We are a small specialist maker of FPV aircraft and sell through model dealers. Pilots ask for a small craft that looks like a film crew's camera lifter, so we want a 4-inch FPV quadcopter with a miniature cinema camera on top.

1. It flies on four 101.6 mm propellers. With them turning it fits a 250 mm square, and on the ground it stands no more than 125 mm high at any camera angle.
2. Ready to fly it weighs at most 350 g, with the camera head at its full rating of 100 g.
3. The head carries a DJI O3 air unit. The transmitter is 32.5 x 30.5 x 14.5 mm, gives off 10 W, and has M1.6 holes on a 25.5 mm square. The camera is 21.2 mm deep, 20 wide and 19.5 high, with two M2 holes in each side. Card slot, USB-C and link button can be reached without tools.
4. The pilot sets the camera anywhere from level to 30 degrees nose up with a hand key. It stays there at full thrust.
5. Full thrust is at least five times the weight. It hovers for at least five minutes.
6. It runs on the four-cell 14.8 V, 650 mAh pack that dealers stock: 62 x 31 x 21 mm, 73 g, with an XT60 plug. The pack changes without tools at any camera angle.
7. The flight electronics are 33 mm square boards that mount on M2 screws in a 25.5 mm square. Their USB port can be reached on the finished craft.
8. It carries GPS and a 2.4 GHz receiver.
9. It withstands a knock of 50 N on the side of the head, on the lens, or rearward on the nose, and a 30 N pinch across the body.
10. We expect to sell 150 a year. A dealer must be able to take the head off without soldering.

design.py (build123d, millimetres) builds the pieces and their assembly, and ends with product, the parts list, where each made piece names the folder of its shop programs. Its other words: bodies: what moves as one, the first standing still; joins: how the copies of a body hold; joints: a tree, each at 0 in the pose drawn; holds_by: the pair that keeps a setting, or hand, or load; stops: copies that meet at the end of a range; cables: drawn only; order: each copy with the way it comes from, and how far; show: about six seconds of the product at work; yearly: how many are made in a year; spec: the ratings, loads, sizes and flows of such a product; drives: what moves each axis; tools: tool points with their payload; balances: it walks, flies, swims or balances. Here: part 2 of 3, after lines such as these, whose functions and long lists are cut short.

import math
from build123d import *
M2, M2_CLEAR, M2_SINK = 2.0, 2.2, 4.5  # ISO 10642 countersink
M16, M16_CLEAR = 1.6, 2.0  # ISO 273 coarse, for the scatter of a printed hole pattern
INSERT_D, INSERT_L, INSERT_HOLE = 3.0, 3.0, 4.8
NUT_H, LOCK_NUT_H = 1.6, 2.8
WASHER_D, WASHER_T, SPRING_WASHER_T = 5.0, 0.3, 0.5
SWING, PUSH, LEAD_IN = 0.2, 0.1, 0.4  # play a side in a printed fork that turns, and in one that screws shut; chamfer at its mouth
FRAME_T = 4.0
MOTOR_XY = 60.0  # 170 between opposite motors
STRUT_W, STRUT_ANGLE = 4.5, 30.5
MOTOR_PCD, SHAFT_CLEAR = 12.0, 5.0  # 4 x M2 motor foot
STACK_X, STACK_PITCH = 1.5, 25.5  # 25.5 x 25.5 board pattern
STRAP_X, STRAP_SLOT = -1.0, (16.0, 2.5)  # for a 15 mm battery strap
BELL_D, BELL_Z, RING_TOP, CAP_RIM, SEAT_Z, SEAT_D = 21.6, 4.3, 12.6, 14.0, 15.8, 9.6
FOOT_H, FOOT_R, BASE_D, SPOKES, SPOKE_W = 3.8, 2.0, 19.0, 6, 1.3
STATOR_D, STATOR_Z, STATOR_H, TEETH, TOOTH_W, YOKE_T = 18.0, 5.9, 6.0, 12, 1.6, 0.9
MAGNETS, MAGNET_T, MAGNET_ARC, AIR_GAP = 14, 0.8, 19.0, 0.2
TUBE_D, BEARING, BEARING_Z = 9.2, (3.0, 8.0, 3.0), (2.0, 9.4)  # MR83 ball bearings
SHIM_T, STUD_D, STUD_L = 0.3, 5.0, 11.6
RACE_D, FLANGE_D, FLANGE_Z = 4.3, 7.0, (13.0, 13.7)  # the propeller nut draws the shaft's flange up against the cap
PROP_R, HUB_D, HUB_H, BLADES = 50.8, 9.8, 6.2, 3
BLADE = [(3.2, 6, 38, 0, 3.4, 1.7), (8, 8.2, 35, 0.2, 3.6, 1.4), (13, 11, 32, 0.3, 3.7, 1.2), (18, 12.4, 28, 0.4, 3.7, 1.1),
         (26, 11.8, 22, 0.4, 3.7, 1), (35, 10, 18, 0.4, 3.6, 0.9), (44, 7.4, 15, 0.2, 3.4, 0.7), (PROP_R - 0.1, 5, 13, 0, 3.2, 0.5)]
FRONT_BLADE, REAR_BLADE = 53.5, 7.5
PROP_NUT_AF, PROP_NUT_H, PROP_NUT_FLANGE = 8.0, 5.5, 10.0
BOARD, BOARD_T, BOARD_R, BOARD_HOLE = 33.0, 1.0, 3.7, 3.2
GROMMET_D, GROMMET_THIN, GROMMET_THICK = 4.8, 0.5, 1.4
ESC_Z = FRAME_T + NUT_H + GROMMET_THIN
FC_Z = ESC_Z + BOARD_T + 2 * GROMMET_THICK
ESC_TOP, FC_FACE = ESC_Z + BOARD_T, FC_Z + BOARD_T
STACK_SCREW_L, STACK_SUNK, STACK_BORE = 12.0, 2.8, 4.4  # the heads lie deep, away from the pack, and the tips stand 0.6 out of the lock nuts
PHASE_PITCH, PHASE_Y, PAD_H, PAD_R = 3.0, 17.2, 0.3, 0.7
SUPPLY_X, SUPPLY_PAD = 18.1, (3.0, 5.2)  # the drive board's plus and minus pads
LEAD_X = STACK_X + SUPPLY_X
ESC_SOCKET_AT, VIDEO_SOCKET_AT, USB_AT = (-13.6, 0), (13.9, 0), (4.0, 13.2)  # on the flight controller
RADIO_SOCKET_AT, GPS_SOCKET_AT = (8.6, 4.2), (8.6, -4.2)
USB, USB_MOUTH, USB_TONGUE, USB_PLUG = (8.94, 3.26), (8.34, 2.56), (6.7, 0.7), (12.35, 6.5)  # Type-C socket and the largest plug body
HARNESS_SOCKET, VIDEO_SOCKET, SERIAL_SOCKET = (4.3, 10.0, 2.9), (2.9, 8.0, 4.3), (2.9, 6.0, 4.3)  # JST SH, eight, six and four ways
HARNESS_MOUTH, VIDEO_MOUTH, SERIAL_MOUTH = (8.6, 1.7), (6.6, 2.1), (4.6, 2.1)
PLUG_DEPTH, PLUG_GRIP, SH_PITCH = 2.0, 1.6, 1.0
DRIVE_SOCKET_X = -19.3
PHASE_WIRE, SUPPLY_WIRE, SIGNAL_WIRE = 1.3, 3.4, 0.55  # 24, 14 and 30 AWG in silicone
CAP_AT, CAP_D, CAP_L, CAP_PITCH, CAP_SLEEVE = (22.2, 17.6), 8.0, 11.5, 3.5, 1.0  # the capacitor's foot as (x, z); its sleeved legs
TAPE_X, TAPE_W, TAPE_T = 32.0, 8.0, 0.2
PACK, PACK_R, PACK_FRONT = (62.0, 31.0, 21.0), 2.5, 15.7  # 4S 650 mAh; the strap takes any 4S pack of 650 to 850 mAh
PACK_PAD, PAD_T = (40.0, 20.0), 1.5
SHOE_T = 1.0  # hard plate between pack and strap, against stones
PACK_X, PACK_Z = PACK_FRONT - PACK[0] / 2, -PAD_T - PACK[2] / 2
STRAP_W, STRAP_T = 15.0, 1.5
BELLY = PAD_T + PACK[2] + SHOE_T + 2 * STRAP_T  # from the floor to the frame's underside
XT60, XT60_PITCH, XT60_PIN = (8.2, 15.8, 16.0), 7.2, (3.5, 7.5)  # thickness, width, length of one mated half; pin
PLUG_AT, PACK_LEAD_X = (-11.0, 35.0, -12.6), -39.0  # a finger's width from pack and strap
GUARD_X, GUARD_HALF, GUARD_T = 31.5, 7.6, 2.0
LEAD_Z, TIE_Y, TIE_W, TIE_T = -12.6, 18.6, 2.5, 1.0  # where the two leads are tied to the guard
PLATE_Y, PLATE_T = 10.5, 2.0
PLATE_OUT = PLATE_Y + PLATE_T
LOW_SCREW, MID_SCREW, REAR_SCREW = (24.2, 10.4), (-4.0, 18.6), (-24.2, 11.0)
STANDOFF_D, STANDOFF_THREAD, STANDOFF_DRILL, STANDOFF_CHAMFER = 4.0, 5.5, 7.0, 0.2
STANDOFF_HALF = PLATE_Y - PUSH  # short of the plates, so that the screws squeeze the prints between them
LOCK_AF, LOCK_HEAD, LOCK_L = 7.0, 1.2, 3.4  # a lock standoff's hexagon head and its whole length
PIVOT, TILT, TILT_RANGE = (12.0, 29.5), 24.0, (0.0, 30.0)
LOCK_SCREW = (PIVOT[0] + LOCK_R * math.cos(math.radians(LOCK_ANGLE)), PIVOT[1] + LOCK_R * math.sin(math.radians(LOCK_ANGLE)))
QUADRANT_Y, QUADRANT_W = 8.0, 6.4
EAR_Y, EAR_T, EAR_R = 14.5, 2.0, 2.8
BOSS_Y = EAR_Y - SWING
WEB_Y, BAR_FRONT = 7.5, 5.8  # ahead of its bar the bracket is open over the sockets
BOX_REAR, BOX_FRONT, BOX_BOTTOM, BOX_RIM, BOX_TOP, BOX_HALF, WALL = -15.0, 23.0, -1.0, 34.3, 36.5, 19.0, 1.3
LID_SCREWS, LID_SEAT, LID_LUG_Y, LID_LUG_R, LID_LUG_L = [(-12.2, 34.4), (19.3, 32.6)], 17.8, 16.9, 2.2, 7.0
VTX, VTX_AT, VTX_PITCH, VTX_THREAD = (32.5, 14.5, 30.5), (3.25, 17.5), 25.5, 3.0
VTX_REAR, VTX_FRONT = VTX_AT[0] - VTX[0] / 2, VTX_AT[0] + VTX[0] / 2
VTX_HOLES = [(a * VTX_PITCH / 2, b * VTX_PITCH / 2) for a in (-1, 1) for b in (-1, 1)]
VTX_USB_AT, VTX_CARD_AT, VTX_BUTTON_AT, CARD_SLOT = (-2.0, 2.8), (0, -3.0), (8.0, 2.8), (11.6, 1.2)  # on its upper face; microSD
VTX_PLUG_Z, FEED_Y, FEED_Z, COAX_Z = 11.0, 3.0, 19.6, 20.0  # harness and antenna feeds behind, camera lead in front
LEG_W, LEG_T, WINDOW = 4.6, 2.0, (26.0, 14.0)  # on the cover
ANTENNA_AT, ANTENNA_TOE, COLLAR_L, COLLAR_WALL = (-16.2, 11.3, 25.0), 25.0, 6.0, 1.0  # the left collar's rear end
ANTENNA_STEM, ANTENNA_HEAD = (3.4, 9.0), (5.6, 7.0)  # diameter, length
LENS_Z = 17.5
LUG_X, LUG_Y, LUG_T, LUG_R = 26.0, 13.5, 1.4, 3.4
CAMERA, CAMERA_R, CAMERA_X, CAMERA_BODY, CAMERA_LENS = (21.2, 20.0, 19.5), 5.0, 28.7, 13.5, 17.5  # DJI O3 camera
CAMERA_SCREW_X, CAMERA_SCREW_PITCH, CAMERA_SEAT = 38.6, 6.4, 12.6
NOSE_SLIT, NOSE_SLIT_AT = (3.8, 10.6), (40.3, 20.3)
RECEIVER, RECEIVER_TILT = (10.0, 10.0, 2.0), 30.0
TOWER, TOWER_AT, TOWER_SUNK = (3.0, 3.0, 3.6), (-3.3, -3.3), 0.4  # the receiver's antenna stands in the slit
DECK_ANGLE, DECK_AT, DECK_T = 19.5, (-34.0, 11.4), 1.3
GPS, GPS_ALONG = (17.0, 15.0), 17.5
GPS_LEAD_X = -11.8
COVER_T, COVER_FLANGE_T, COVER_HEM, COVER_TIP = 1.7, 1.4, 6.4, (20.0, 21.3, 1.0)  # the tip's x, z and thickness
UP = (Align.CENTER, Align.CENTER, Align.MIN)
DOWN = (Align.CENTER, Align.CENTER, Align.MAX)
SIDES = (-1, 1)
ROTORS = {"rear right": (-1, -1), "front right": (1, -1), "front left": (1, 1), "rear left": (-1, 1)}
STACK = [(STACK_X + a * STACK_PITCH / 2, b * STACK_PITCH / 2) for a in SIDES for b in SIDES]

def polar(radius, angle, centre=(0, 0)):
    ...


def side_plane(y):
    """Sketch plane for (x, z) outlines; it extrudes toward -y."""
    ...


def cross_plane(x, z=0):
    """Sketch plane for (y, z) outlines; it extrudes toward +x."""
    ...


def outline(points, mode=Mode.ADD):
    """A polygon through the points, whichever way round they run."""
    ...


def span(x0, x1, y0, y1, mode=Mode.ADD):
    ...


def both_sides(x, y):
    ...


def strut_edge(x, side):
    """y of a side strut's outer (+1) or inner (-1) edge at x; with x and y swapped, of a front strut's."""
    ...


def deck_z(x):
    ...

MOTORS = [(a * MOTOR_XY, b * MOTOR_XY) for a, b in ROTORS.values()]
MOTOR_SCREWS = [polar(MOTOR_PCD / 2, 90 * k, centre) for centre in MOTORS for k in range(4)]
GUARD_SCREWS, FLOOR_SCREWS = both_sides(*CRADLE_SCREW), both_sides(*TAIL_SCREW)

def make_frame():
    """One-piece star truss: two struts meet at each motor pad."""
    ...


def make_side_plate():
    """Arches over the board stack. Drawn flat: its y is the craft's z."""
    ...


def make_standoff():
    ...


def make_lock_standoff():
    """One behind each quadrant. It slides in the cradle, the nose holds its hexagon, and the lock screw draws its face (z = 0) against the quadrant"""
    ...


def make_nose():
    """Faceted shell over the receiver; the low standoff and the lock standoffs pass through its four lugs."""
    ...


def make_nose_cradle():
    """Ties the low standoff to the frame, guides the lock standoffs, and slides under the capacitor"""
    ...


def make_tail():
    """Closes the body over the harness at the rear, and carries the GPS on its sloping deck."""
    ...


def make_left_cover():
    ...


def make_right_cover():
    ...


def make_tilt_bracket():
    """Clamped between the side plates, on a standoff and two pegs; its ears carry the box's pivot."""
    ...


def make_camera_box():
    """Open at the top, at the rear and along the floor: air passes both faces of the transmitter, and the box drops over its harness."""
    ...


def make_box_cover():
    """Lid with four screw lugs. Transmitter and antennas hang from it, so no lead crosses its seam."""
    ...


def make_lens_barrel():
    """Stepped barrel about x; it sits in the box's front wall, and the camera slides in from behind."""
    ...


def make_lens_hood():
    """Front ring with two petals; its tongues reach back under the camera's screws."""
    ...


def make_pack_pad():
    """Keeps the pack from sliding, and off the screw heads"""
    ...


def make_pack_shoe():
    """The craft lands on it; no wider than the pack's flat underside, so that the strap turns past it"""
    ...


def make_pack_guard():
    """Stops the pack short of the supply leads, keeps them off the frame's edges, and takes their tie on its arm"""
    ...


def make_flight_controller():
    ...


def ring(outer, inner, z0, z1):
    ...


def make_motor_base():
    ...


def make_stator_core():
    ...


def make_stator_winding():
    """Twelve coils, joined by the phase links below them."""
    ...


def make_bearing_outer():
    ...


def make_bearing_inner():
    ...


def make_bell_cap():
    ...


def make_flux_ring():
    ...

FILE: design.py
def make_magnet():
    with BuildPart() as magnet:
        with BuildSketch(Plane.XZ):
            span(STATOR_D / 2 + AIR_GAP, STATOR_D / 2 + AIR_GAP + MAGNET_T, STATOR_Z - 0.3, STATOR_Z + STATOR_H + 0.3)
        revolve(revolution_arc=MAGNET_ARC)
    return magnet.part


def make_motor_shaft():
    with BuildPart() as shaft:
        with BuildSketch(Plane.XZ):
            shoulder, top = BEARING_Z[1] + BEARING[2], SEAT_Z + STUD_L
            outline([(M2 / 2, BEARING_Z[0]), (BEARING[0] / 2, BEARING_Z[0]), (BEARING[0] / 2, shoulder), (RACE_D / 2, shoulder), (RACE_D / 2, FLANGE_Z[0]),
                     (FLANGE_D / 2, FLANGE_Z[0]), (FLANGE_D / 2, FLANGE_Z[1]), (STUD_D / 2, FLANGE_Z[1]), (STUD_D / 2, top - 0.4), (STUD_D / 2 - 0.4, top),
                     (M2 / 2, top), (M2 / 2, top - 4), (0, top - 4), (0, BEARING_Z[0] + 4), (M2 / 2, BEARING_Z[0] + 4)])
        revolve()
    return shaft.part


def make_shaft_shim():
    return ring(RACE_D, M2, BEARING_Z[0] - SHIM_T, BEARING_Z[0])


def make_shaft_screw():
    with BuildPart() as screw:
        with Locations((0, 0, BEARING_Z[0] - SHIM_T)):
            Cylinder(2, 1.2, align=DOWN)
            Cylinder(M2 / 2, 3.5, align=UP)
    return screw.part


def propeller():
    """Three twisted blades that lift when they turn anticlockwise, seen from above."""
    with BuildPart() as blade:
        for radius, chord, angle, lead, height, thick in BLADE:
            with BuildSketch(cross_plane(radius)):
                with BuildLine(mode=Mode.PRIVATE) as foil:
                    Spline((-chord / 2, 0.12), (-chord / 6, 0.6 * thick), (chord / 5, 0.75 * thick), (0.43 * chord, 0.35 * thick), (chord / 2, 0.1))
                    Spline((-chord / 2, -0.12), (-chord / 6, -0.1 * thick), (chord / 5, -0.25 * thick), (0.43 * chord, -0.3 * thick), (chord / 2, -0.1))
                    Line((chord / 2, 0.1), (chord / 2, -0.1))
                    Line((-chord / 2, 0.12), (-chord / 2, -0.12))
                with Locations(Pos(lead, height) * Rot(0, 0, angle)):
                    add(Face(foil.wire()))
        loft()
    with BuildPart() as prop:
        Cylinder(HUB_D / 2, HUB_H, align=UP)
        with PolarLocations(0, BLADES):
            add(blade.part)
        Cylinder(STUD_D / 2 + 0.02, HUB_H, align=UP, mode=Mode.SUBTRACT)
    return prop.part


def make_anticlockwise_propeller():
    return propeller()


def make_clockwise_propeller():
    with BuildPart() as prop:
        add(mirror(propeller(), Plane.XZ, mode=Mode.PRIVATE))
    return prop.part


def make_propeller_nut():
    with BuildPart() as nut:
        with BuildSketch():
            RegularPolygon(PROP_NUT_AF / 2, 6, major_radius=False)
            Circle(PROP_NUT_AF / 2 - 0.1)
        extrude(amount=PROP_NUT_H)
        with BuildSketch(Plane.XZ):
            outline([(0, 0), (5, 0), (5, 3.6), (PROP_NUT_AF / 2 - 0.1, 4.2), (PROP_NUT_AF / 2 - 0.1, PROP_NUT_H - 0.5), (PROP_NUT_AF / 2 - 0.7, PROP_NUT_H), (0, PROP_NUT_H)])
        revolve(mode=Mode.INTERSECT)
        Cylinder(PROP_NUT_FLANGE / 2, 0.9, align=UP)
        Cylinder(STUD_D / 2, PROP_NUT_H, align=UP, mode=Mode.SUBTRACT)
    return nut.part


# ---------------------------------------------------------------- bought: electrics

def make_drive_board():
    """Four-channel speed controller: all parts on top, so that the strap passes under it; two supply tabs in front, harness socket behind."""
    with BuildPart() as board:
        with BuildSketch():
            RectangleRounded(BOARD, BOARD, BOARD_R)
            Rectangle(6 * PHASE_PITCH + 0.6, 2 * PHASE_Y + 2.8)
            with Locations(*both_sides(SUPPLY_X, XT60_PITCH / 2)):
                Rectangle(SUPPLY_PAD[0] + 0.8, SUPPLY_PAD[1] + 0.6)
            span(-BOARD / 2 - 5, 0, -6, 6)
            with GridLocations(STACK_PITCH, STACK_PITCH, 2, 2):
                Circle(BOARD_HOLE / 2, mode=Mode.SUBTRACT)
            with Locations(*both_sides(SUPPLY_X, XT60_PITCH / 2)):
                RectangleRounded(*SUPPLY_PAD, PAD_R, mode=Mode.SUBTRACT)
        extrude(amount=BOARD_T)
        with Locations((0, 0, BOARD_T)), GridLocations(PHASE_PITCH + 0.3, 25, 6, 2):
            Box(3, 3, 0.9, align=UP)
        with Locations((0, 0, BOARD_T)), GridLocations(11, 11, 2, 2):
            Box(4, 4, 0.8, align=UP)
        with Locations((DRIVE_SOCKET_X, 0, BOARD_T)):
            add(make_harness_socket())
    return board.part


def solder_pad(length, width, height):
    with BuildPart() as pad:
        with BuildSketch():
            RectangleRounded(length, width, PAD_R)
        extrude(amount=height)
    return pad.part


def make_motor_pad():
    return solder_pad(2.2, 2.6, PAD_H)


def make_supply_pad():
    """Plated through: it takes a supply lead from below and a leg of the capacitor from above"""
    return solder_pad(*SUPPLY_PAD, BOARD_T + 2 * PAD_H)


def make_grommet():
    with BuildPart() as grommet:
        Cylinder(GROMMET_D / 2, GROMMET_THIN + BOARD_T + GROMMET_THICK, align=UP)
        add(ring(GROMMET_D, BOARD_HOLE, GROMMET_THIN, GROMMET_THIN + BOARD_T), mode=Mode.SUBTRACT)
        Cylinder(M2 / 2, 10, mode=Mode.SUBTRACT)
    return grommet.part


def make_harness_socket():
    """JST SH, eight ways, side entry."""
    with BuildPart() as socket:
        Box(*HARNESS_SOCKET, align=UP)
        with Locations((-HARNESS_SOCKET[0] / 2, 0, HARNESS_SOCKET[2] / 2)):
            Box(2 * PLUG_DEPTH, *HARNESS_MOUTH, mode=Mode.SUBTRACT)
    return socket.part


def upright_socket(size, mouth):
    """JST SH, top entry."""
    with BuildPart() as socket:
        Box(*size, align=UP)
        with Locations((0, 0, size[2])):
            Box(*mouth[::-1], PLUG_DEPTH, align=DOWN, mode=Mode.SUBTRACT)
    return socket.part


def make_video_socket():
    return upright_socket(VIDEO_SOCKET, VIDEO_MOUTH)


def make_serial_socket():
    return upright_socket(SERIAL_SOCKET, SERIAL_MOUTH)


def signal_plug(width, thickness):
    """JST SH; the socket's mouth lies at z = 0."""
    with BuildPart() as plug:
        Box(thickness + 0.04, width + 0.04, PLUG_DEPTH, align=DOWN)  # over its crush ribs
        Box(thickness + 0.6, width + 0.4, PLUG_GRIP, align=UP)
        Box(SIGNAL_WIRE + 0.15, width - 1, 2 * PLUG_DEPTH, mode=Mode.SUBTRACT)  # the row of crimped wires
    return plug.part


def make_harness_plug():
    return signal_plug(*HARNESS_MOUTH)


def make_video_plug():
    return signal_plug(*VIDEO_MOUTH)


def make_serial_plug():
    return signal_plug(*SERIAL_MOUTH)


def make_usb_socket():
    """USB Type-C receptacle, mouth toward +y."""
    with BuildPart() as socket:
        with BuildSketch(Plane.XZ):
            with Locations((0, USB[1] / 2)):
                RectangleRounded(*USB, 1.2)
        extrude(amount=3.65, both=True)
        with BuildSketch(side_plane(3.65)):
            with Locations((0, USB[1] / 2)):
                SlotOverall(*USB_MOUTH)
                Rectangle(*USB_TONGUE, mode=Mode.SUBTRACT)
        extrude(amount=6.2, mode=Mode.SUBTRACT)
    return socket.part


def make_wire_tape():
    """Holds three motor wires on top of a strut; its turn under the strut is left off"""
    with BuildPart() as tape:
        with BuildSketch(cross_plane(0)):
            top = FRAME_T + PHASE_WIRE + 0.2
            span(-STRUT_W / 2 - TAPE_T, STRUT_W / 2 + TAPE_T, 0.3, top + TAPE_T)
            span(-STRUT_W / 2, STRUT_W / 2, 0, top, Mode.SUBTRACT)
        extrude(amount=TAPE_W / 2, both=True)
    return tape.part


def make_lead_tie():
    """Round the guard's arm and the two supply leads"""
    with BuildPart() as tie:
        with BuildSketch(Plane.XZ) as room:
            span(PACK_FRONT - LEAD_X, SUPPLY_WIRE / 2, -SUPPLY_WIRE, SUPPLY_WIRE)
            fillet(room.vertices().group_by(Axis.X)[-1], SUPPLY_WIRE / 2 - 0.1)
        with BuildSketch(Plane.XZ) as band:
            offset(room.sketch_local, amount=TIE_T)
            add(room.sketch_local, mode=Mode.SUBTRACT)
        extrude(band.sketch, amount=TIE_W / 2, both=True)
        with Locations((SUPPLY_WIRE / 2 + TIE_T / 2 + 1.5, 0)):
            Box(3, 4.4, 4.4)  # head
    return tie.part


def make_capacitor():
    with BuildPart() as can:
        Cylinder(CAP_D / 2, CAP_L, align=UP)
        fillet(can.edges().filter_by(GeomType.CIRCLE), 0.5)
    return can.part


def make_receiver():
    with BuildPart() as receiver:
        Box(*RECEIVER, align=UP)
    return receiver.part


def make_receiver_antenna():
    with BuildPart() as tower:
        with Locations((*TOWER_AT, RECEIVER[2])):
            Box(*TOWER, align=UP)
        chamfer(tower.edges().group_by(Axis.Z)[-1], 0.3)
    return tower.part


def make_gps_board():
    with BuildPart() as board:
        with BuildSketch():
            RectangleRounded(*GPS, 1)
        extrude(amount=2)
    return board.part


def make_gps_patch():
    with BuildPart() as patch:
        with BuildSketch(Plane.XY.offset(2)):
            RectangleRounded(GPS[0] - 0.6, GPS[1] - 0.6, 1.5)
        extrude(amount=2.2)
        chamfer(patch.edges().group_by(Axis.Z)[-1], 0.3)
    return patch.part


def make_video_transmitter():
    """About its middle: finned faces to the sides, ports on top, harness socket behind."""
    with BuildPart() as unit:
        with BuildSketch(Plane.XZ):
            RectangleRounded(VTX[0], VTX[2], 2.5)
        extrude(amount=VTX[1] / 2, both=True)
        with Locations(*[facing((0, 0), s * VTX[1] / 2) for s in SIDES]):
            with GridLocations(0, 2.4, 1, 9):
                Box(VTX[0], 1.2, 0.6, align=DOWN, mode=Mode.SUBTRACT)
            with Locations(*VTX_HOLES):
                Cylinder(M16 / 2, VTX_THREAD, align=DOWN, mode=Mode.SUBTRACT)
        with BuildSketch(Plane.XY.offset(VTX[2] / 2)):
            with Locations(VTX_USB_AT):
                SlotOverall(*USB_MOUTH)
                Rectangle(*USB_TONGUE, mode=Mode.SUBTRACT)
            with Locations(VTX_CARD_AT):
                Rectangle(*CARD_SLOT)
        extrude(amount=-6.2, mode=Mode.SUBTRACT)
        with Locations((*VTX_BUTTON_AT, VTX[2] / 2)):
            Cylinder(1, 0.5, align=DOWN, mode=Mode.SUBTRACT)
        with BuildSketch(cross_plane(-VTX[0] / 2, VTX_PLUG_Z - VTX_AT[1])):
            Rectangle(*VIDEO_MOUTH)
        extrude(amount=PLUG_DEPTH, mode=Mode.SUBTRACT)
        with BuildSketch(cross_plane(PLUG_DEPTH - VTX[0] / 2, VTX_PLUG_Z - VTX_AT[1])):  # its six pins as one blade
            Rectangle(5.5 * SH_PITCH, SIGNAL_WIRE)
        extrude(amount=-SH_PITCH / 2)
    return unit.part


def make_hd_camera():
    with BuildPart() as camera:
        with BuildSketch(cross_plane(CAMERA_X)):
            RectangleRounded(CAMERA[1], CAMERA[2], CAMERA_R)
        extrude(amount=CAMERA_BODY)
        with BuildSketch():
            front = CAMERA_X + CAMERA[0]
            outline([(CAMERA_X + 1, 0), (CAMERA_X + 1, CAMERA_LENS / 2), (front - 0.4, CAMERA_LENS / 2), (front, CAMERA_LENS / 2 - 0.4),
                     (front, 7.6), (front - 0.3, 7.4), (front - 0.3, 0)])
        revolve(axis=Axis.X)
        with Locations(*[facing((CAMERA_SCREW_X, k * CAMERA_SCREW_PITCH / 2), s * CAMERA[1] / 2) for s in SIDES for k in SIDES]):
            Cylinder(M2 / 2, 3.2, align=DOWN, mode=Mode.SUBTRACT)
    return camera.part


def make_video_antenna():
    """Its head's shoulder lies at z = 0."""
    with BuildPart() as antenna:
        Cylinder(ANTENNA_STEM[0] / 2, ANTENNA_STEM[1], align=DOWN)
        Cylinder(ANTENNA_HEAD[0] / 2, ANTENNA_HEAD[1], align=UP)
        fillet(antenna.edges().group_by(Axis.Z)[-1], 1.5)
    return antenna.part


def make_pack():
    with BuildPart() as pack:
        Box(*PACK)
        fillet(pack.edges(), PACK_R)
    return pack.part


def xt60(pins):
    """One half of an XT60 pair; they mate at z = 0."""
    with BuildPart() as plug:
        with BuildSketch() as face:
            Rectangle(*XT60[:2])
            chamfer(face.vertices().group_by(Axis.Y)[0], 2.4)  # key, on the minus side
        extrude(amount=-XT60[2] if pins else XT60[2])
        with Locations(*both_sides(0, XT60_PITCH / 2)):
            Cylinder(XT60_PIN[0] / 2, XT60_PIN[1], align=UP, mode=Mode.ADD if pins else Mode.SUBTRACT)
    return plug.part


def make_power_plug():
    return xt60(True)


def make_pack_plug():
    return xt60(False)


def make_pack_strap():
    """Up through the frame's slots and round pack and shoe; its tail laps back along the underside and the left side"""
    half, bottom = PACK[1] / 2, -PAD_T - PACK[2] - SHOE_T
    with BuildPart() as strap:
        with BuildSketch(cross_plane(0)) as loop:
            span(-half - STRAP_T, half + STRAP_T, bottom - STRAP_T, FRAME_T + STRAP_T)
            span(-half + PACK_R, half + 2 * STRAP_T, bottom - 2 * STRAP_T, -2 * PAD_T)
            fillet(loop.vertices().group_by(Axis.Y)[-1], STRAP_T)
            fillet(loop.vertices().group_by(Axis.X)[0].sort_by(Axis.Y)[0], PACK_R + STRAP_T - 0.1)
            fillet(loop.vertices().group_by(Axis.X)[-1].sort_by(Axis.Y)[0], PACK_R + 2 * STRAP_T)
            with BuildSketch(mode=Mode.SUBTRACT) as room:
                span(-half, half, bottom, FRAME_T)
                fillet(room.vertices().group_by(Axis.Y)[0], PACK_R)
        extrude(amount=STRAP_W / 2, both=True)
    return strap.part


# ---------------------------------------------------------------- bought: fasteners

def socket_screw(d, length, head_d, head_h, key):
    with BuildPart() as screw:
        Cylinder(head_d / 2, head_h, align=UP)
        chamfer(screw.edges().group_by(Axis.Z)[-1], 0.15)
        Cylinder(d / 2, length, align=DOWN)
        with BuildSketch(Plane.XY.offset(head_h)):
            RegularPolygon(key / 2, 6, major_radius=False)
        extrude(amount=-0.55 * head_h, mode=Mode.SUBTRACT)
    return screw.part


def pan_screw(d, length, head_d, head_h):
    with BuildPart() as screw:
        Cylinder(head_d / 2, head_h, align=UP)
        fillet(screw.edges().group_by(Axis.Z)[-1], 0.55 * head_h)
        Cylinder(d / 2, length, align=DOWN)
        with Locations((0, 0, head_h)), PolarLocations(0, 2, 0, 180):
            Box(0.5 * head_d, 0.12 * head_d, head_h, mode=Mode.SUBTRACT)
    return screw.part


def sunk_screw(length):
    with BuildPart() as screw:
        Cone(M2 / 2, M2_SINK / 2 - 0.01, (M2_SINK - M2) / 2 - 0.01, align=DOWN)
        Cylinder(M2 / 2, length, align=DOWN)
        with BuildSketch():
            RegularPolygon(0.65, 6, major_radius=False)
        extrude(amount=-0.8, mode=Mode.SUBTRACT)
    return screw.part


def make_motor_screw():
    """Its head stands under the pad, as a countersink would break out of the pad's rim"""
    return pan_screw(M2, 8, 4, 1.6)


def make_stack_screw():
    return pan_screw(M2, STACK_SCREW_L, 4, 1.6)


def make_floor_screw():
    return sunk_screw(8)


def make_guard_screw():
    return sunk_screw(10)


def make_body_screw():
    return socket_screw(M2, 6, 3.8, 2, 1.5)


def make_lock_screw():
    return socket_screw(M2, 8, 3.8, 2, 1.5)


def make_pivot_screw():
    return socket_screw(M2, 5, 3.8, 2, 1.5)


def make_barrel_screw():
    """Its tip stays inside the insert, so that the camera slides past it"""
    return socket_screw(M2, 4, 3.8, 2, 1.5)


def make_lens_screw():
    return pan_screw(M2, 5, 4, 1.6)


def make_small_screw():
    return pan_screw(M16, 4, 3.2, 1.3)


def make_cover_screw():
    return pan_screw(2.2, 6.5, 4.2, 1.8)


def make_stack_nut():
    with BuildPart() as nut:
        with BuildSketch():
            RegularPolygon(2, 6, major_radius=False)
            Circle(M2 / 2, mode=Mode.SUBTRACT)
        extrude(amount=NUT_H)
    return nut.part


def make_stack_lock_nut():
    with BuildPart() as nut:
        add(make_stack_nut())
        with Locations((0, 0, NUT_H)):
            Cylinder(1.9, LOCK_NUT_H - NUT_H, align=UP)
        fillet(nut.edges().group_by(Axis.Z)[-1], 0.5)
        Cylinder(M2 / 2, LOCK_NUT_H, align=UP, mode=Mode.SUBTRACT)
    return nut.part


def make_motor_washer():
    """Spreads the head's load on the plies, and keeps the screw's tip inside the motor's foot"""
    return ring(WASHER_D, M2_CLEAR, 0, WASHER_T)


def make_lock_washer():
    return ring(WASHER_D, M2_CLEAR, 0, WASHER_T)


def make_spring_washer():
    return ring(WASHER_D, M2_CLEAR, 0, SPRING_WASHER_T)


def make_insert():
    return ring(INSERT_D, M2, -INSERT_L, 0)


# ---------------------------------------------------------------- places

def facing(at, y):
    """A place at (x, z) on the side y, with its z pointing outward."""
    return Pos(at[0], y, at[1]) * Rot(-math.copysign(90, y), 0, 0)


def from_below(x, y, z=0):
    return Pos(x, y, z) * Rot(180, 0, 0)


def blade_angle(a, b):
    return b * (FRONT_BLADE if a > 0 else REAR_BLADE)


CRAFT = Pos(0, 0, BELLY)  # it stands on the strap under pack and shoe; all other places count from the frame's underside
BOX = Pos(PIVOT[0], 0, PIVOT[1]) * Rot(0, -TILT, 0)
LENS = BOX * Pos(0, 0, LENS_Z)
TRANSMITTER = BOX * Pos(VTX_AT[0], 0, VTX_AT[1])
ANTENNAS = [Pos(ANTENNA_AT[0], s * ANTENNA_AT[1], ANTENNA_AT[2]) * Rot(0, 0, s * ANTENNA_TOE) * Rot(0, -90, 0) for s in SIDES]  # in the box
RECEIVER_PLACE = Pos(NOSE_SLIT_AT[0], 0, NOSE_SLIT_AT[1]) * Rot(0, 90 - RECEIVER_TILT, 0) * Pos(-TOWER_AT[0], 0, -RECEIVER[2] - TOWER[2] - TOWER_SUNK)
GPS_PLACE = Pos(DECK_AT[0], 0, DECK_AT[1]) * Rot(0, -DECK_ANGLE, 0) * Pos(GPS_ALONG, 0, 0)
STATORS = [Pos(x, y, FRAME_T) for x, y in MOTORS]
BELLS = [place * Rot(0, 0, blade_angle(a, b)) for place, (a, b) in zip(STATORS, ROTORS.values())]
FC_TOP = Pos(STACK_X, 0, FC_FACE)
ACROSS = Rot(90, 0, 0)
HARNESS_PLUGS = [Pos(STACK_X + x - HARNESS_SOCKET[0] / 2, 0, z + HARNESS_SOCKET[2] / 2) * Rot(0, -90, 0) for x, z in ((DRIVE_SOCKET_X, ESC_TOP), (ESC_SOCKET_AT[0], FC_FACE))]
VIDEO_PLUGS = [FC_TOP * Pos(*VIDEO_SOCKET_AT, VIDEO_SOCKET[2]), BOX * Pos(VTX_REAR, 0, VTX_PLUG_Z) * Rot(0, -90, 0)]
SERIAL_PLUGS = [FC_TOP * Pos(*at, SERIAL_SOCKET[2]) for at in (RADIO_SOCKET_AT, GPS_SOCKET_AT)]
POWER_PLUG = Pos(*PLUG_AT) * ACROSS * Rot(0, -90, 0)

if __name__ == "__main__":
    base, core, winding, cap, flux, magnet = make_motor_base(), make_stator_core(), make_stator_winding(), make_bell_cap(), make_flux_ring(), make_magnet()
    outer_ring, inner_ring, shaft, shim, shaft_screw = make_bearing_outer(), make_bearing_inner(), make_motor_shaft(), make_shaft_shim(), make_shaft_screw()
    anticlockwise, clockwise, prop_nut = make_anticlockwise_propeller(), make_clockwise_propeller(), make_propeller_nut()
    side_plate, post, lock_post, grommet = make_side_plate(), make_standoff(), make_lock_standoff(), make_grommet()
    motor_screw, stack_screw, floor_screw, body_screw, lock_screw = make_motor_screw(), make_stack_screw(), make_floor_screw(), make_body_screw(), make_lock_screw()
    pivot_screw, lens_screw, small_screw, cover_screw, guard_screw = make_pivot_screw(), make_lens_screw(), make_small_screw(), make_cover_screw(), make_guard_screw()
    barrel_screw = make_barrel_screw()
    stack_nut, lock_nut, washer, spring_washer, insert = make_stack_nut(), make_stack_lock_nut(), make_lock_washer(), make_spring_washer(), make_insert()
    motor_washer, motor_pad, supply_pad, tape, antenna = make_motor_washer(), make_motor_pad(), make_supply_pad(), make_wire_tape(), make_video_antenna()
    harness_plug, video_plug, serial_plug, serial_socket = make_harness_plug(), make_video_plug(), make_serial_plug(), make_serial_socket()
    assembly = Compound(children=[
        CRAFT * make_frame(),  # Frame-1
        *[CRAFT * Pos(0, y, 0) * ACROSS * side_plate for y in (-PLATE_Y, PLATE_OUT)],  # Side plate
        *[CRAFT * Pos(x, 0, z) * ACROSS * post for x, z in (LOW_SCREW, MID_SCREW)],  # Standoff
        *[CRAFT * facing(LOCK_SCREW, s * QUADRANT_Y) * lock_post for s in SIDES],  # Lock standoff
        CRAFT * make_nose(),  # Nose-1
        CRAFT * make_nose_cradle(),  # Nose cradle-1
        CRAFT * make_tail(),  # Tail-1
        CRAFT * make_left_cover(),  # Left cover-1
        CRAFT * make_right_cover(),  # Right cover-1
        CRAFT * make_tilt_bracket(),  # Tilt bracket-1
        CRAFT * BOX * make_camera_box(),  # Camera box-1
        CRAFT * BOX * make_box_cover(),  # Box cover-1
        CRAFT * LENS * make_lens_barrel(),  # Lens barrel-1
        CRAFT * LENS * make_lens_hood(),  # Lens hood-1
        *[CRAFT * place * base for place in STATORS],  # Motor base
        *[CRAFT * place * core for place in STATORS],  # Stator core
        *[CRAFT * place * winding for place in STATORS],  # Stator winding
        *[CRAFT * place * Pos(0, 0, z) * outer_ring for place in STATORS for z in BEARING_Z],  # Bearing outer ring
        *[CRAFT * place * Pos(0, 0, z) * inner_ring for place in BELLS for z in BEARING_Z],  # Bearing inner ring
        *[CRAFT * place * cap for place in BELLS],  # Bell cap
        *[CRAFT * place * flux for place in BELLS],  # Flux ring
        *[CRAFT * place * Rot(0, 0, 360 * k / MAGNETS) * magnet for place in BELLS for k in range(MAGNETS)],  # Magnet
        *[CRAFT * place * shaft for place in BELLS],  # Motor shaft
        *[CRAFT * place * shim for place in BELLS],  # Shaft shim
        *[CRAFT * place * shaft_screw for place in BELLS],  # Shaft screw
        *[CRAFT * place * Pos(0, 0, SEAT_Z) * anticlockwise for place in BELLS[::2]],  # Anticlockwise propeller
        *[CRAFT * place * Pos(0, 0, SEAT_Z) * clockwise for place in BELLS[1::2]],  # Clockwise propeller
        *[CRAFT * place * Pos(0, 0, SEAT_Z + HUB_H) * prop_nut for place in BELLS],  # Propeller nut
        CRAFT * Pos(STACK_X, 0, ESC_Z) * make_drive_board(),  # Drive board-1
        *[CRAFT * Pos(STACK_X + (k - 2.5) * PHASE_PITCH, s * PHASE_Y, ESC_TOP) * motor_pad for s in SIDES for k in range(6)],  # Motor pad
        *[CRAFT * Pos(LEAD_X, s * XT60_PITCH / 2, ESC_Z - PAD_H) * supply_pad for s in SIDES],  # Supply pad
        CRAFT * Pos(STACK_X, 0, FC_Z) * make_flight_controller(),  # Flight controller-1
        CRAFT * FC_TOP * Pos(*ESC_SOCKET_AT) * make_harness_socket(),  # Harness socket-1
        CRAFT * FC_TOP * Pos(*VIDEO_SOCKET_AT) * make_video_socket(),  # Video socket-1
        *[CRAFT * FC_TOP * Pos(*at) * serial_socket for at in (RADIO_SOCKET_AT, GPS_SOCKET_AT)],  # Serial socket
        CRAFT * FC_TOP * Pos(*USB_AT) * make_usb_socket(),  # USB socket-1
        *[CRAFT * place * harness_plug for place in HARNESS_PLUGS],  # Harness plug
        *[CRAFT * place * video_plug for place in VIDEO_PLUGS],  # Video plug
        *[CRAFT * place * serial_plug for place in SERIAL_PLUGS],  # Serial plug
        CRAFT * Pos(LEAD_X, TIE_Y, LEAD_Z) * make_lead_tie(),  # Lead tie-1
        *[CRAFT * Pos(a * TAPE_X, b * strut_edge(TAPE_X, 0)) * Rot(0, 0, a * b * STRUT_ANGLE) * tape for a, b in ROTORS.values()],  # Wire tape
        *[CRAFT * Pos(x, y, ESC_Z - GROMMET_THIN) * grommet for x, y in STACK],  # Grommet
        *[CRAFT * from_below(x, y, FC_FACE + GROMMET_THIN) * grommet for x, y in STACK],  # Grommet
        CRAFT * Pos(CAP_AT[0], 0, CAP_AT[1]) * Rot(0, 90, 0) * make_capacitor(),  # Capacitor-1
        CRAFT * RECEIVER_PLACE * make_receiver(),  # Receiver-1
        CRAFT * RECEIVER_PLACE * make_receiver_antenna(),  # Receiver antenna-1
        CRAFT * GPS_PLACE * make_gps_board(),  # GPS board-1
        CRAFT * GPS_PLACE * make_gps_patch(),  # GPS patch-1
        CRAFT * TRANSMITTER * make_video_transmitter(),  # Video transmitter-1
        CRAFT * LENS * make_hd_camera(),  # HD camera-1
        *[CRAFT * BOX * place * antenna for place in ANTENNAS],  # Video antenna
        CRAFT * Pos(PACK_FRONT - PACK_PAD[0] / 2, 0, -PAD_T) * make_pack_pad(),  # Pack pad-1
        CRAFT * Pos(LEAD_X, 0, 0) * make_pack_guard(),  # Pack guard-1
        CRAFT * Pos(PACK_X, 0, PACK_Z) * make_pack(),  # Battery pack-1
        CRAFT * Pos(PACK_X, 0, -PAD_T - PACK[2] - SHOE_T) * make_pack_shoe(),  # Pack shoe-1
        CRAFT * POWER_PLUG * make_power_plug(),  # Power plug-1
        CRAFT * POWER_PLUG * make_pack_plug(),  # Pack plug-1
        CRAFT * Pos(STRAP_X, 0, 0) * make_pack_strap(),  # Pack strap-1
        *[CRAFT * from_below(x, y) * motor_washer for x, y in MOTOR_SCREWS],  # Motor washer
        *[CRAFT * from_below(x, y, -WASHER_T) * motor_screw for x, y in MOTOR_SCREWS],  # Motor screw
        *[CRAFT * from_below(x, y, STACK_SUNK) * stack_screw for x, y in STACK],  # Stack screw
        *[CRAFT * Pos(x, y, FRAME_T) * stack_nut for x, y in STACK],  # Stack nut
        *[CRAFT * Pos(x, y, FC_FACE + GROMMET_THIN) * lock_nut for x, y in STACK],  # Stack lock nut
        *[CRAFT * from_below(x, y) * floor_screw for x, y in FLOOR_SCREWS],  # Floor screw
        *[CRAFT * from_below(x, y, -GUARD_T) * guard_screw for x, y in GUARD_SCREWS],  # Guard screw
        *[CRAFT * facing(LOW_SCREW, s * PLATE_OUT) * body_screw for s in SIDES],  # Body screw
        *[CRAFT * facing(at, s * (PLATE_OUT + COVER_FLANGE_T)) * body_screw for at in (MID_SCREW, REAR_SCREW) for s in SIDES],  # Body screw
        *[CRAFT * facing(LOCK_SCREW, s * PLATE_OUT) * washer for s in SIDES],  # Lock washer
        *[CRAFT * facing(LOCK_SCREW, s * (PLATE_OUT + WASHER_T)) * spring_washer for s in SIDES],  # Spring washer
        *[CRAFT * facing(LOCK_SCREW, s * (PLATE_OUT + WASHER_T + SPRING_WASHER_T)) * lock_screw for s in SIDES],  # Lock screw
        *[CRAFT * BOX * facing((0, 0), s * (EAR_Y + EAR_T)) * pivot_screw for s in SIDES],  # Pivot screw
        *[CRAFT * LENS * facing((LUG_X, 0), s * (LUG_Y + PUSH + LUG_T)) * barrel_screw for s in SIDES],  # Barrel screw
        *[CRAFT * LENS * facing((CAMERA_SCREW_X, k * CAMERA_SCREW_PITCH / 2), s * CAMERA_SEAT) * lens_screw for s in SIDES for k in SIDES],  # Lens screw
        *[CRAFT * BOX * facing(at, s * LID_SEAT) * cover_screw for s in SIDES for at in LID_SCREWS],  # Cover screw
        *[CRAFT * TRANSMITTER * facing(at, -VTX[1] / 2 - LEG_T) * small_screw for at in VTX_HOLES],  # Small screw
        *[CRAFT * from_below(x, y, FRAME_T) * insert for x, y in GUARD_SCREWS + FLOOR_SCREWS],  # Insert
        *[CRAFT * facing(REAR_SCREW, s * PLATE_Y) * insert for s in SIDES],  # Insert
        *[CRAFT * BOX * facing((0, 0), s * BOSS_Y) * insert for s in SIDES],  # Insert
        *[CRAFT * LENS * facing((LUG_X, 0), s * LUG_Y) * insert for s in SIDES],  # Insert
    ])

# ---------------------------------------------------------------- product

MOTOR = "brushless outrunner motor 1806, 3000 KV, 12N14P, 16.8 V 15 A, shaft M5"
GPS_UNIT = "GPS receiver M10 with ceramic patch, 17 x 15, 5 V 30 mA"
RADIO = "ExpressLRS receiver 2.4 GHz with ceramic antenna, 5 V 100 mA"
ESC = "four-channel brushless speed controller, 4 x 20 A, 2S to 6S, with current sensor, 25.5 x 25.5"
CARBON = {"material": "phenolic laminate", "finish": "#1d1d1d plastic"}
NYLON = {"material": "PA12", "finish": "#222222 plastic"}
ALLOY = {"material": "aluminium 7075-T6", "finish": "black anodised"}


def tapped(d, pitch, start, end, male=False):
    return {"male": male, "d": d, "pitch": pitch, "from": list(start), "to": list(end)}


def motor_part(material, finish, grams, **more):
    return {"bought": MOTOR, "material": material, "finish": finish, "grams": grams, **more}


pieces = {
    "Frame": {"folder": "frame", **CARBON},
    "Side plate": {"folder": "side_plate", **CARBON},
    "Standoff": {"folder": "standoff", **ALLOY, "threads": [tapped(M2, 0.4, (0, 0, s * STANDOFF_HALF), (0, 0, s * (STANDOFF_HALF - STANDOFF_THREAD))) for s in SIDES]},
    "Lock standoff": {"folder": "lock_standoff", **ALLOY, "threads": [tapped(M2, 0.4, (0, 0, 0), (0, 0, -LOCK_L))]},
    "Nose": {"folder": "nose", **NYLON},
    "Nose cradle": {"folder": "nose_cradle", **NYLON},
    "Tail": {"folder": "tail", **NYLON},
    "Left cover": {"folder": "left_cover", **NYLON},
    "Right cover": {"folder": "right_cover", **NYLON},
    "Tilt bracket": {"folder": "tilt_bracket", **NYLON},
    "Camera box": {"folder": "camera_box", **NYLON},
    "Box cover": {"folder": "box_cover", **NYLON},
    "Lens barrel": {"folder": "lens_barrel", **NYLON},
    "Lens hood": {"folder": "lens_hood", **NYLON},
    "Pack pad": {"folder": "pack_pad", "material": "foam", "finish": "black rubber"},
    "Pack guard": {"folder": "pack_guard", **NYLON},
    "Pack shoe": {"folder": "pack_shoe", "material": "FR4", "finish": "black plastic"},
    "Flight controller": {"folder": "flight_controller", "material": "FR4", "finish": "black plastic"},
    "Motor base": motor_part("aluminium 7075", "#9b9996 paint", 1.7,
                             threads=[tapped(M2, 0.4, (*polar(MOTOR_PCD / 2, 90 * k), 0), (*polar(MOTOR_PCD / 2, 90 * k), FOOT_H)) for k in range(4)]),
    "Stator core": motor_part("silicon steel", "dark grey paint", 4.5),
    "Stator winding": motor_part("copper", "copper", 3.0),
    "Bearing outer ring": motor_part("bearing steel", "steel", 0.45),
    "Bearing inner ring": motor_part("bearing steel", "steel", 0.15),

    "Bell cap": motor_part("aluminium 7075", "#9b9996 paint", 1.1),
    "Flux ring": motor_part("steel", "#9b9996 paint", 3.4),
    "Magnet": motor_part("neodymium N52", "nickel", 0.13),
    "Motor shaft": motor_part("titanium", "steel", 1.3, threads=[tapped(STUD_D, 0.8, (0, 0, SEAT_Z), (0, 0, SEAT_Z + STUD_L), male=True)]),
    "Shaft shim": motor_part("brass", "brass", 0.03),
    "Shaft screw": motor_part("steel", "blackened steel", 0.17),
    "Anticlockwise propeller": {"bought": "propeller 4 x 3 x 3, anticlockwise, bore 5", "material": "PC", "finish": "#4fc4b0 plastic", "grams": 2.5},
    "Clockwise propeller": {"bought": "propeller 4 x 3 x 3, clockwise, bore 5", "material": "PC", "finish": "#4fc4b0 plastic", "grams": 2.5},
    "Propeller nut": {"bought": "flanged lock nut M5, low, with nylon insert", "material": "aluminium", "finish": "black anodised", "grams": 0.6,
                      "threads": [tapped(STUD_D, 0.8, (0, 0, 0), (0, 0, PROP_NUT_H))]},
    "Drive board": {"bought": ESC, "material": "FR4", "finish": "black plastic", "grams": 8.5},
    "Motor pad": {"bought": ESC, "material": "copper", "finish": "gold"},
    "Supply pad": {"bought": ESC, "material": "copper", "finish": "gold"},
    "Harness socket": {"bought": "JST SM08B-SRSS-TB socket, 8 ways", "material": "PA6", "finish": "#d8d2bd plastic", "grams": 0.15},
    "Video socket": {"bought": "JST BM06B-SRSS-TB socket, 6 ways", "material": "PA6", "finish": "#d8d2bd plastic", "grams": 0.12},
    "Serial socket": {"bought": "JST BM04B-SRSS-TB socket, 4 ways", "material": "PA6", "finish": "#d8d2bd plastic", "grams": 0.1},
    "USB socket": {"bought": "USB Type-C receptacle, 16 pins", "material": "stainless steel", "finish": "steel", "grams": 0.6},
    "Harness plug": {"bought": "JST SHR-08V-S plug, 8 ways, keyed", "material": "PA6", "finish": "#d8d2bd plastic", "grams": 0.08},
    "Video plug": {"bought": "JST SHR-06V-S plug, 6 ways, keyed", "material": "PA6", "finish": "#d8d2bd plastic", "grams": 0.06},
    "Serial plug": {"bought": "JST SHR-04V-S plug, 4 ways, keyed", "material": "PA6", "finish": "#d8d2bd plastic", "grams": 0.04},
    "Lead tie": {"bought": "cable tie 2.5 x 100, trimmed", "material": "PA6", "finish": "black plastic", "grams": 0.15, "flexible": True},
    "Wire tape": {"bought": "cloth harness tape, 8 wide", "material": "fabric", "finish": "black fabric", "grams": 0.05, "flexible": True},
    "Grommet": {"bought": "board grommet M2", "material": "silicone", "finish": "#d9a441 rubber", "grams": 0.05},
    "Capacitor": {"bought": "polymer capacitor 470 uF 25 V, 8 x 11.5", "material": "aluminium", "finish": "black plastic", "grams": 1.2},
    "Receiver": {"bought": RADIO, "material": "FR4", "finish": "#1c3524 plastic", "grams": 0.5},
    "Receiver antenna": {"bought": RADIO, "material": "ceramic", "finish": "gold", "grams": 0.1},
    "GPS board": {"bought": GPS_UNIT, "material": "FR4", "finish": "#3b2f6b plastic", "grams": 1.2},
    "GPS patch": {"bought": GPS_UNIT, "material": "ceramic", "finish": "#c9be7c plastic", "grams": 2.2},
    "Video transmitter": {"bought": "DJI O3 air unit, transmitter, 7.4 to 26.4 V 10 W", "material": "aluminium", "finish": "#2c2c2e paint", "grams": 28,
                          "threads": [tapped(M16, 0.35, (x, -VTX[1] / 2, z), (x, VTX_THREAD - VTX[1] / 2, z)) for x, z in VTX_HOLES]},
    "HD camera": {"bought": "DJI O3 air unit, camera", "material": "aluminium", "finish": "#151517 plastic", "grams": 8.3,
                  "threads": [tapped(M2, 0.4, (CAMERA_SCREW_X, s * CAMERA[1] / 2, k * CAMERA_SCREW_PITCH / 2), (CAMERA_SCREW_X, s * (CAMERA[1] / 2 - 3.2), k * CAMERA_SCREW_PITCH / 2))
                              for s in SIDES for k in SIDES]},
    # One on each of the transmitter's two ports, 50 degrees apart, so that each covers the other's null
    "Video antenna": {"bought": "stub antenna 5.8 GHz with 40 mm I-PEX lead", "material": "PC", "finish": "black plastic", "grams": 1.5},
    # Charged off the craft on a balance charger; the balance lead isn't drawn
    "Battery pack": {"bought": "lithium-polymer pack 4S 14.8 V 650 mAh 100C, with balance socket", "material": "LiPo", "finish": "#1a1a1a plastic", "grams": 73},
    "Power plug": {"bought": "XT60H plug, male, keyed, 60 A", "material": "PA6", "finish": "black plastic", "grams": 3.6},
    "Pack plug": {"bought": "XT60H socket, female, keyed, 60 A", "material": "PA6", "finish": "black plastic", "grams": 3.6},
    "Pack strap": {"bought": "hook-and-loop battery strap 15 x 180", "material": "fabric", "finish": "black fabric", "grams": 2.5, "flexible": True},
    # Every machine screw has a locking patch on its thread
    "Motor screw": {"bought": "ISO7045 M2x8", "finish": "blackened steel"},
    "Stack screw": {"bought": "ISO7045 M2x12", "finish": "blackened steel"},
    "Floor screw": {"bought": "ISO10642 M2x8", "finish": "blackened steel"},
    "Guard screw": {"bought": "ISO10642 M2x10", "finish": "blackened steel"},
    "Body screw": {"bought": "ISO4762 M2x6", "finish": "blackened steel"},
    "Lock screw": {"bought": "ISO4762 M2x8", "finish": "blackened steel"},
    "Pivot screw": {"bought": "ISO4762 M2x5", "finish": "blackened steel"},
    "Barrel screw": {"bought": "ISO4762 M2x4", "finish": "blackened steel"},
    "Lens screw": {"bought": "ISO7045 M2x5", "finish": "blackened steel"},
    "Small screw": {"bought": "ISO7045 M1.6x4", "finish": "blackened steel"},
    "Cover screw": {"bought": "TAPPING 2.2x6.5", "finish": "blackened steel"},
    "Stack nut": {"bought": "ISO4032 M2", "finish": "brass"},
    "Stack lock nut": {"bought": "nylon-insert lock nut M2, 4 across flats, 2.8 high", "material": "steel", "finish": "brass", "grams": 0.18,
                       "threads": [tapped(M2, 0.4, (0, 0, 0), (0, 0, LOCK_NUT_H))]},
    "Motor washer": {"bought": "ISO7089 M2", "finish": "blackened steel"},
    "Lock washer": {"bought": "ISO7089 M2", "finish": "brass"},
    "Spring washer": {"bought": "DIN137 M2", "finish": "brass"},
    "Insert": {"bought": "INSERT M2x3"},
}


def copies(piece, *numbers):
    return [f"{piece}-{n}" for n in numbers]


def share(piece, each, k):
    """The copies of a piece that belong to rotor k, counted from 0."""
    return copies(piece, *range(k * each + 1, (k + 1) * each + 1))


def stator(k):
    return [c for piece, each in (("Motor base", 1), ("Stator core", 1), ("Stator winding", 1), ("Bearing outer ring", 2)) for c in share(piece, each, k)]


def bell(k):
    parts = (("Bell cap", 1), ("Flux ring", 1), ("Magnet", MAGNETS), ("Motor shaft", 1), ("Bearing inner ring", 2), ("Shaft shim", 1), ("Shaft screw", 1))
    return [c for piece, each in parts for c in share(piece, each, k)]


PROPELLERS = ["Anticlockwise propeller-1", "Clockwise propeller-1", "Anticlockwise propeller-2", "Clockwise propeller-2"]


def world(place, point):
    return tuple((place * Pos(*point)).position)


def turned(place, way):
    return tuple(Vector(world(place, way)) - place.position)


def on_frame(point, way):
    return ["frame", world(CRAFT, point), way]


def on_box(point, way):
    return ["camera box", world(CRAFT * BOX, point), turned(BOX, way)]


def from_plug(place, y, body="frame"):
    """A wire's way from its contact out of the plug's back."""
    return [[body, world(CRAFT * place, (0, y, z)), turned(place, RISE)] for z in (-PLUG_DEPTH, PLUG_GRIP)]


def into_plug(place, y, body="frame"):
    return [[body, point, turned(place, FALL)] for _, point, _ in from_plug(place, y)[::-1]]


def row_of(count):
    return [k - (count - 1) / 2 for k in range(count)]


def wire(d, through, colour="black"):
    return {"d": d, "finish": f"{colour} rubber", "through": through}


def put(what, way, travel):
    return {"put": what, "from": way, "travel": travel}


def each_side(piece, right, left, travel):
    return put(copies(piece, *right), RIGHT, travel), put(copies(piece, *left), LEFT, travel)


def group(name, first, *steps):
    return {"group": name, "steps": [{"put": first}, *steps]}


def phase_wire(a, b, k):
    """From the winding, along the side strut and under the side cover, to the drive board's pad."""
    lay, gap = FRAME_T + PHASE_WIRE / 2 + 0.05, k * (PHASE_WIRE + 0.05)
    pad_x = a * STACK_X + (1.5 - k) * PHASE_PITCH
    start = polar(gap, 135, (MOTOR_XY, MOTOR_XY))
    along = (*polar(1, 180 + STRUT_ANGLE), 0)
    way = [((*polar(7.4, 225, start), FRAME_T + STATOR_Z - 1.2), (0, 0, -1)), ((*polar(11.5, 225, start), lay), (*polar(1, 225), 0)),
           *[((*polar(gap, 90 + STRUT_ANGLE, (x, strut_edge(x, 0))), lay), along) for x in (TAPE_X + TAPE_W, TAPE_X - TAPE_W - 4)],
           ((pad_x, PHASE_Y + 6.2, lay), (0, -1, 0)), ((pad_x, PHASE_Y + 2.05, ESC_TOP + 0.2), (0, -0.4, 1))]
    return [on_frame((a * x, b * y, z), (a * u, b * v, w)) for (x, y, z), (u, v, w) in way]


def pack_lead(pole):
    """From the pack's plug into the pack's side; pole is 1 for plus and -1 for minus."""
    x, y, z = world(POWER_PLUG, (0, pole * XT60_PITCH / 2, XT60[2]))
    return [on_frame((x, y, z), AFT), on_frame((PACK_LEAD_X, y + PACK_LEAD_X - x, z), RIGHT), on_frame((PACK_LEAD_X, PACK[1] / 2, z), RIGHT)]


def supply_lead(pole):
    """From its pad on the drive board down through the guard, along the guard's arm and under the tie, then aft into the power plug."""
    y, z = pole * XT60_PITCH / 2, LEAD_Z + pole * SUPPLY_WIRE / 2
    return [on_frame((LEAD_X, y, ESC_Z - PAD_H), FALL), on_frame((LEAD_X, y, 0), FALL), on_frame((LEAD_X, y - z, z), LEFT), on_frame((LEAD_X, TIE_Y + TIE_W, z), LEFT),
            on_frame(world(POWER_PLUG, (0, y, -XT60[2])), AFT)]


def capacitor_leg(pole):
    """Down to the supply pad of its own side."""
    y, bend = pole * CAP_PITCH / 2, 3 * CAP_SLEEVE
    return [on_frame((CAP_AT[0], y, CAP_AT[1]), AFT), on_frame((CAP_AT[0] - bend, y, CAP_AT[1] - bend), FALL), on_frame((CAP_AT[0] - bend, y, ESC_TOP + PAD_H), FALL)]


def harness_wire(k):
    (lower, upper), y = HARNESS_PLUGS, k * SH_PITCH
    return [*from_plug(lower, y), on_frame(world(lower, (HARNESS_BEND, y, PLUG_GRIP + HARNESS_BEND)), RISE),
            on_frame(world(lower, (2 * HARNESS_BEND, y, PLUG_GRIP)), FORE), *into_plug(upper, y)]


def video_wire(k):
    """Up past the pivot with a bow of slack, aft in the floor's gap, and round into the transmitter's back."""
    y, low = (k + 0.5) * SH_PITCH, BOX_BOTTOM + WALL + 0.6
    return [*from_plug(VIDEO_PLUGS[0], y), on_frame((PIVOT[0] + 5, y, PIVOT[1] - 5), RISE), on_box((0, y, low), AFT), on_box((VTX_REAR - PLUG_GRIP, y, low), AFT),
            on_box((VTX_REAR - PLUG_GRIP - (VTX_PLUG_Z - low) / 2, y, (VTX_PLUG_Z + low) / 2), RISE), *into_plug(VIDEO_PLUGS[1], y, "camera box")]


def receiver_wire(k):
    """Over the capacitor, between the cradle's cheeks, and down beside the video harness."""
    y, z = 2.5 + k * (SIGNAL_WIRE + 0.1), CAP_AT[1] + CAP_D / 2 + 0.8
    return [on_frame(world(RECEIVER_PLACE, (-RECEIVER[0] / 2, y, RECEIVER[2] - 0.4)), turned(RECEIVER_PLACE, AFT)), on_frame((CAP_AT[0] + CAP_L - 2, y, z), AFT),
            on_frame((CAP_AT[0], y, z), AFT), on_frame((STACK_X + VIDEO_SOCKET_AT[0], RADIO_SOCKET_AT[1] + 0.6 + k * SH_PITCH, z), AFT), *into_plug(SERIAL_PLUGS[0], k * SH_PITCH)]


def gps_wire(k):
    """Through the deck's notch, forward under the tilt bracket, and over into its plug."""
    y, z, bend = GPS_SOCKET_AT[1] + k * SH_PITCH, FC_FACE + HARNESS_SOCKET[2] + 0.6, 1.8
    return [on_frame((GPS_LEAD_X, y, deck_z(GPS_LEAD_X)), FALL), on_frame((GPS_LEAD_X + deck_z(GPS_LEAD_X) - z, y, z), FORE), on_frame((BAR_FRONT - 1.6, y, z), FORE),
            *[on_frame(world(SERIAL_PLUGS[1], (-n * bend, k * SH_PITCH, PLUG_GRIP + (2 - n) * bend)), way) for n, way in ((2, RISE), (1, FORE))], *into_plug(SERIAL_PLUGS[1], k * SH_PITCH)]


def camera_lead():
    """The unit's own 115 mm coax: it turns back in the barrel, and its spare lies in a coil and a half beside the transmitter."""
    radius, x, y = 6.0, 6.0, VTX[1] / 2 + 1.7
    low, turn = COAX_Z - 2 * radius, 4.6
    coil = []
    for k in range(7):
        (u, v), (du, dv) = polar(radius, 90 + 90 * k, (x, COAX_Z - radius)), polar(1, 180 + 90 * k)
        coil.append(on_box((u, y + 1 + 0.5 * k, v), (du, 0, dv)))
    return [on_box((VTX_FRONT, y - 2 * turn, COAX_Z), FORE), on_box((VTX_FRONT + turn, y - turn, COAX_Z), LEFT), on_box((VTX_FRONT, y, COAX_Z), AFT), *coil,
            on_box((VTX_FRONT, y, low + radius), (1, -0.4, 0.3)), on_box((CAMERA_X, y - turn, low + radius + 1), FORE)]


def antenna_feed(place, side):
    """From the stem down and back along the transmitter's side, and round into its port."""
    x, _, z = root = world(place, (0, 0, -ANTENNA_STEM[1]))
    y, bend = VTX[1] / 2 + LEG_T + 1, (VTX[1] / 2 + LEG_T + 1 - FEED_Y) / 2
    return [on_box(root, turned(place, FALL)), on_box((x + 4.6, side * (y + 2.8), (z + FEED_Z) / 2), (0, -side, -1)), on_box((x, side * y, FEED_Z), AFT),
            on_box((VTX_REAR, side * y, FEED_Z), AFT), on_box((VTX_REAR - bend, side * (y - bend), FEED_Z), (0, -side, 0)), on_box((VTX_REAR, side * FEED_Y, FEED_Z), FORE)]


FORE, AFT, RISE, FALL = (1, 0, 0), (-1, 0, 0), (0, 0, 1), (0, 0, -1)
LEFT, RIGHT = (0, 1, 0), (0, -1, 0)
BOX_FORE, BOX_AFT, BOX_UP = turned(BOX, FORE), turned(BOX, AFT), turned(BOX, RISE)
HARNESS_BEND = (FC_Z - ESC_Z) / 2
POLES = {-1: "black", 1: "red"}

# Supply rails
#   VBAT  14.8 V (16.8 V full): pack (650 mAh x 100C = 65 A), XT60 pair, 14 AWG leads, the drive board's two pads, and the capacitor across them.
#         4 x 14.5 A + 1 A = 59 A in a burst of full throttle (22 N of thrust), where the flight controller caps the motors for the XT60's sake; 4.6 A in a hover, which lasts about 7 minutes.
#         A flight lead has no fuse and a flight pack no cut-off, as either would drop the craft: the flight controller reports volts and amps to the pilot.
#   9 V   1.1 A, converter U3 of the flight controller: video harness, transmitter, and by its coax the HD camera, which the pilot flies by.
#         The harness's serial line keeps the transmitter at low power until the craft is armed and air moves through the box.
#   5 V   0.2 A, converter U4: receiver and GPS, each by its own four-way plug
#   3.3 V 0.1 A, regulator U5: microcontroller and gyro
# Each motor (14.5 A peak) hangs on a 20 A channel of the drive board by three wires; the board senses back-EMF, so there is no encoder or brake.
# The eight-way harness carries VBAT, ground, current, telemetry and four DShot signals.
# Stop: the radio's arming switch or loss of signal cuts all four channels; pulling the XT60, which hangs free below the propellers, cuts the supply.
cables = [
    *[wire(PHASE_WIRE, phase_wire(a, b, k)) for a, b in ROTORS.values() for k in row_of(3)],
    *[wire(d, way(pole), colour) for way, d in ((pack_lead, SUPPLY_WIRE), (supply_lead, SUPPLY_WIRE), (capacitor_leg, CAP_SLEEVE)) for pole, colour in POLES.items()],
    *[wire(SIGNAL_WIRE, way(k)) for way, count in ((harness_wire, 8), (video_wire, 5), (receiver_wire, 4), (gps_wire, 4)) for k in row_of(count)],
    wire(1.5, camera_lead()),
    *[wire(1.1, antenna_feed(place, side)) for place, side in zip(ANTENNAS, SIDES)],
]

order = [
    {"put": ["Frame-1"]},
    *[put(stator(k) + bell(k), RISE, 30) for k in range(4)],
    put(copies("Motor washer", *range(1, 17)), FALL, 5),
    put(copies("Motor screw", *range(1, 17)) + copies("Stack screw", 1, 2, 3, 4), FALL, 20),
    put(copies("Stack nut", 1, 2, 3, 4), RISE, 15),
    put(["Pack guard-1"], FALL, 10),
    put(["Pack pad-1"], FALL, 15),
    {"put": ["Pack strap-1"], "in_place": "threaded"},  # while both slots lie open
    # All soldering is done from above before the flight controller goes on: capacitor, supply leads (pushed up through the guard) and motor wires
    group("drive board", ["Drive board-1", *copies("Motor pad", *range(1, 13)), *copies("Supply pad", 1, 2)], put(copies("Grommet", 1, 2, 3, 4), FALL, 6)),
    put(["@drive board"], RISE, 15),
    put(["Capacitor-1"], RISE, 10),
    put(["Power plug-1"], LEFT, 10),
    {"put": ["Lead tie-1"], "in_place": "tied"},
    put(copies("Wire tape", 1, 2, 3, 4), RISE, 10),
    group("controller", ["Flight controller-1"],
          put(["Harness socket-1", "Video socket-1", "USB socket-1", *copies("Serial socket", 1, 2)], RISE, 6),
          put(copies("Grommet", 5, 6, 7, 8), RISE, 6)),
    put(["@controller"], RISE, 15),
    put(copies("Stack lock nut", 1, 2, 3, 4), RISE, 10),
    put(copies("Harness plug", 1, 2), AFT, 4),
    group("tail", ["Tail-1"],
          put(copies("Insert", 3, 4), FALL, 6),
          *each_side("Insert", [5], [6], 6),
          put(["GPS board-1", "GPS patch-1"], RISE, 10)),
    put(["@tail"], RISE, 25),
    put(copies("Floor screw", 1, 2), FALL, 12),
    group("shell", ["Nose-1"], put(["Receiver-1", "Receiver antenna-1"], turned(RECEIVER_PLACE, FALL), 25)),
    group("nose", ["Nose cradle-1"],
          put(copies("Insert", 1, 2), FALL, 6),
          put(["@shell"], FORE, 25),
          put(["Standoff-1"], RIGHT, 25),
          *each_side("Lock standoff", [1], [2], 8)),
    put(["@nose"], FORE, 30),
    put(copies("Guard screw", 1, 2), FALL, 12),
    put(["Video plug-1", *copies("Serial plug", 1, 2)], RISE, 6),  # the three sockets lie open from above
    group("cage", ["Tilt bracket-1"],
          put(["Standoff-2"], RIGHT, 25),
          *each_side("Side plate", [1], [2], 10)),
    put(["@cage"], RISE, 35),
    put(["Right cover-1"], RIGHT, 20),
    put(["Left cover-1"], LEFT, 20),
    *each_side("Body screw", [1, 3, 5], [2, 4, 6], 10),
    group("lens", ["Lens barrel-1"],
          *each_side("Insert", [9], [10], 6),
          put(["Lens hood-1"], BOX_FORE, 20)),
    group("lid", ["Box cover-1"],
          put(["Video transmitter-1"], turned(BOX, FALL), 35),
          put(copies("Small screw", 1, 2, 3, 4), RIGHT, 12),
          *[put([f"Video antenna-{k + 1}"], turned(BOX * place, RISE), 10) for k, place in enumerate(ANTENNAS)]),
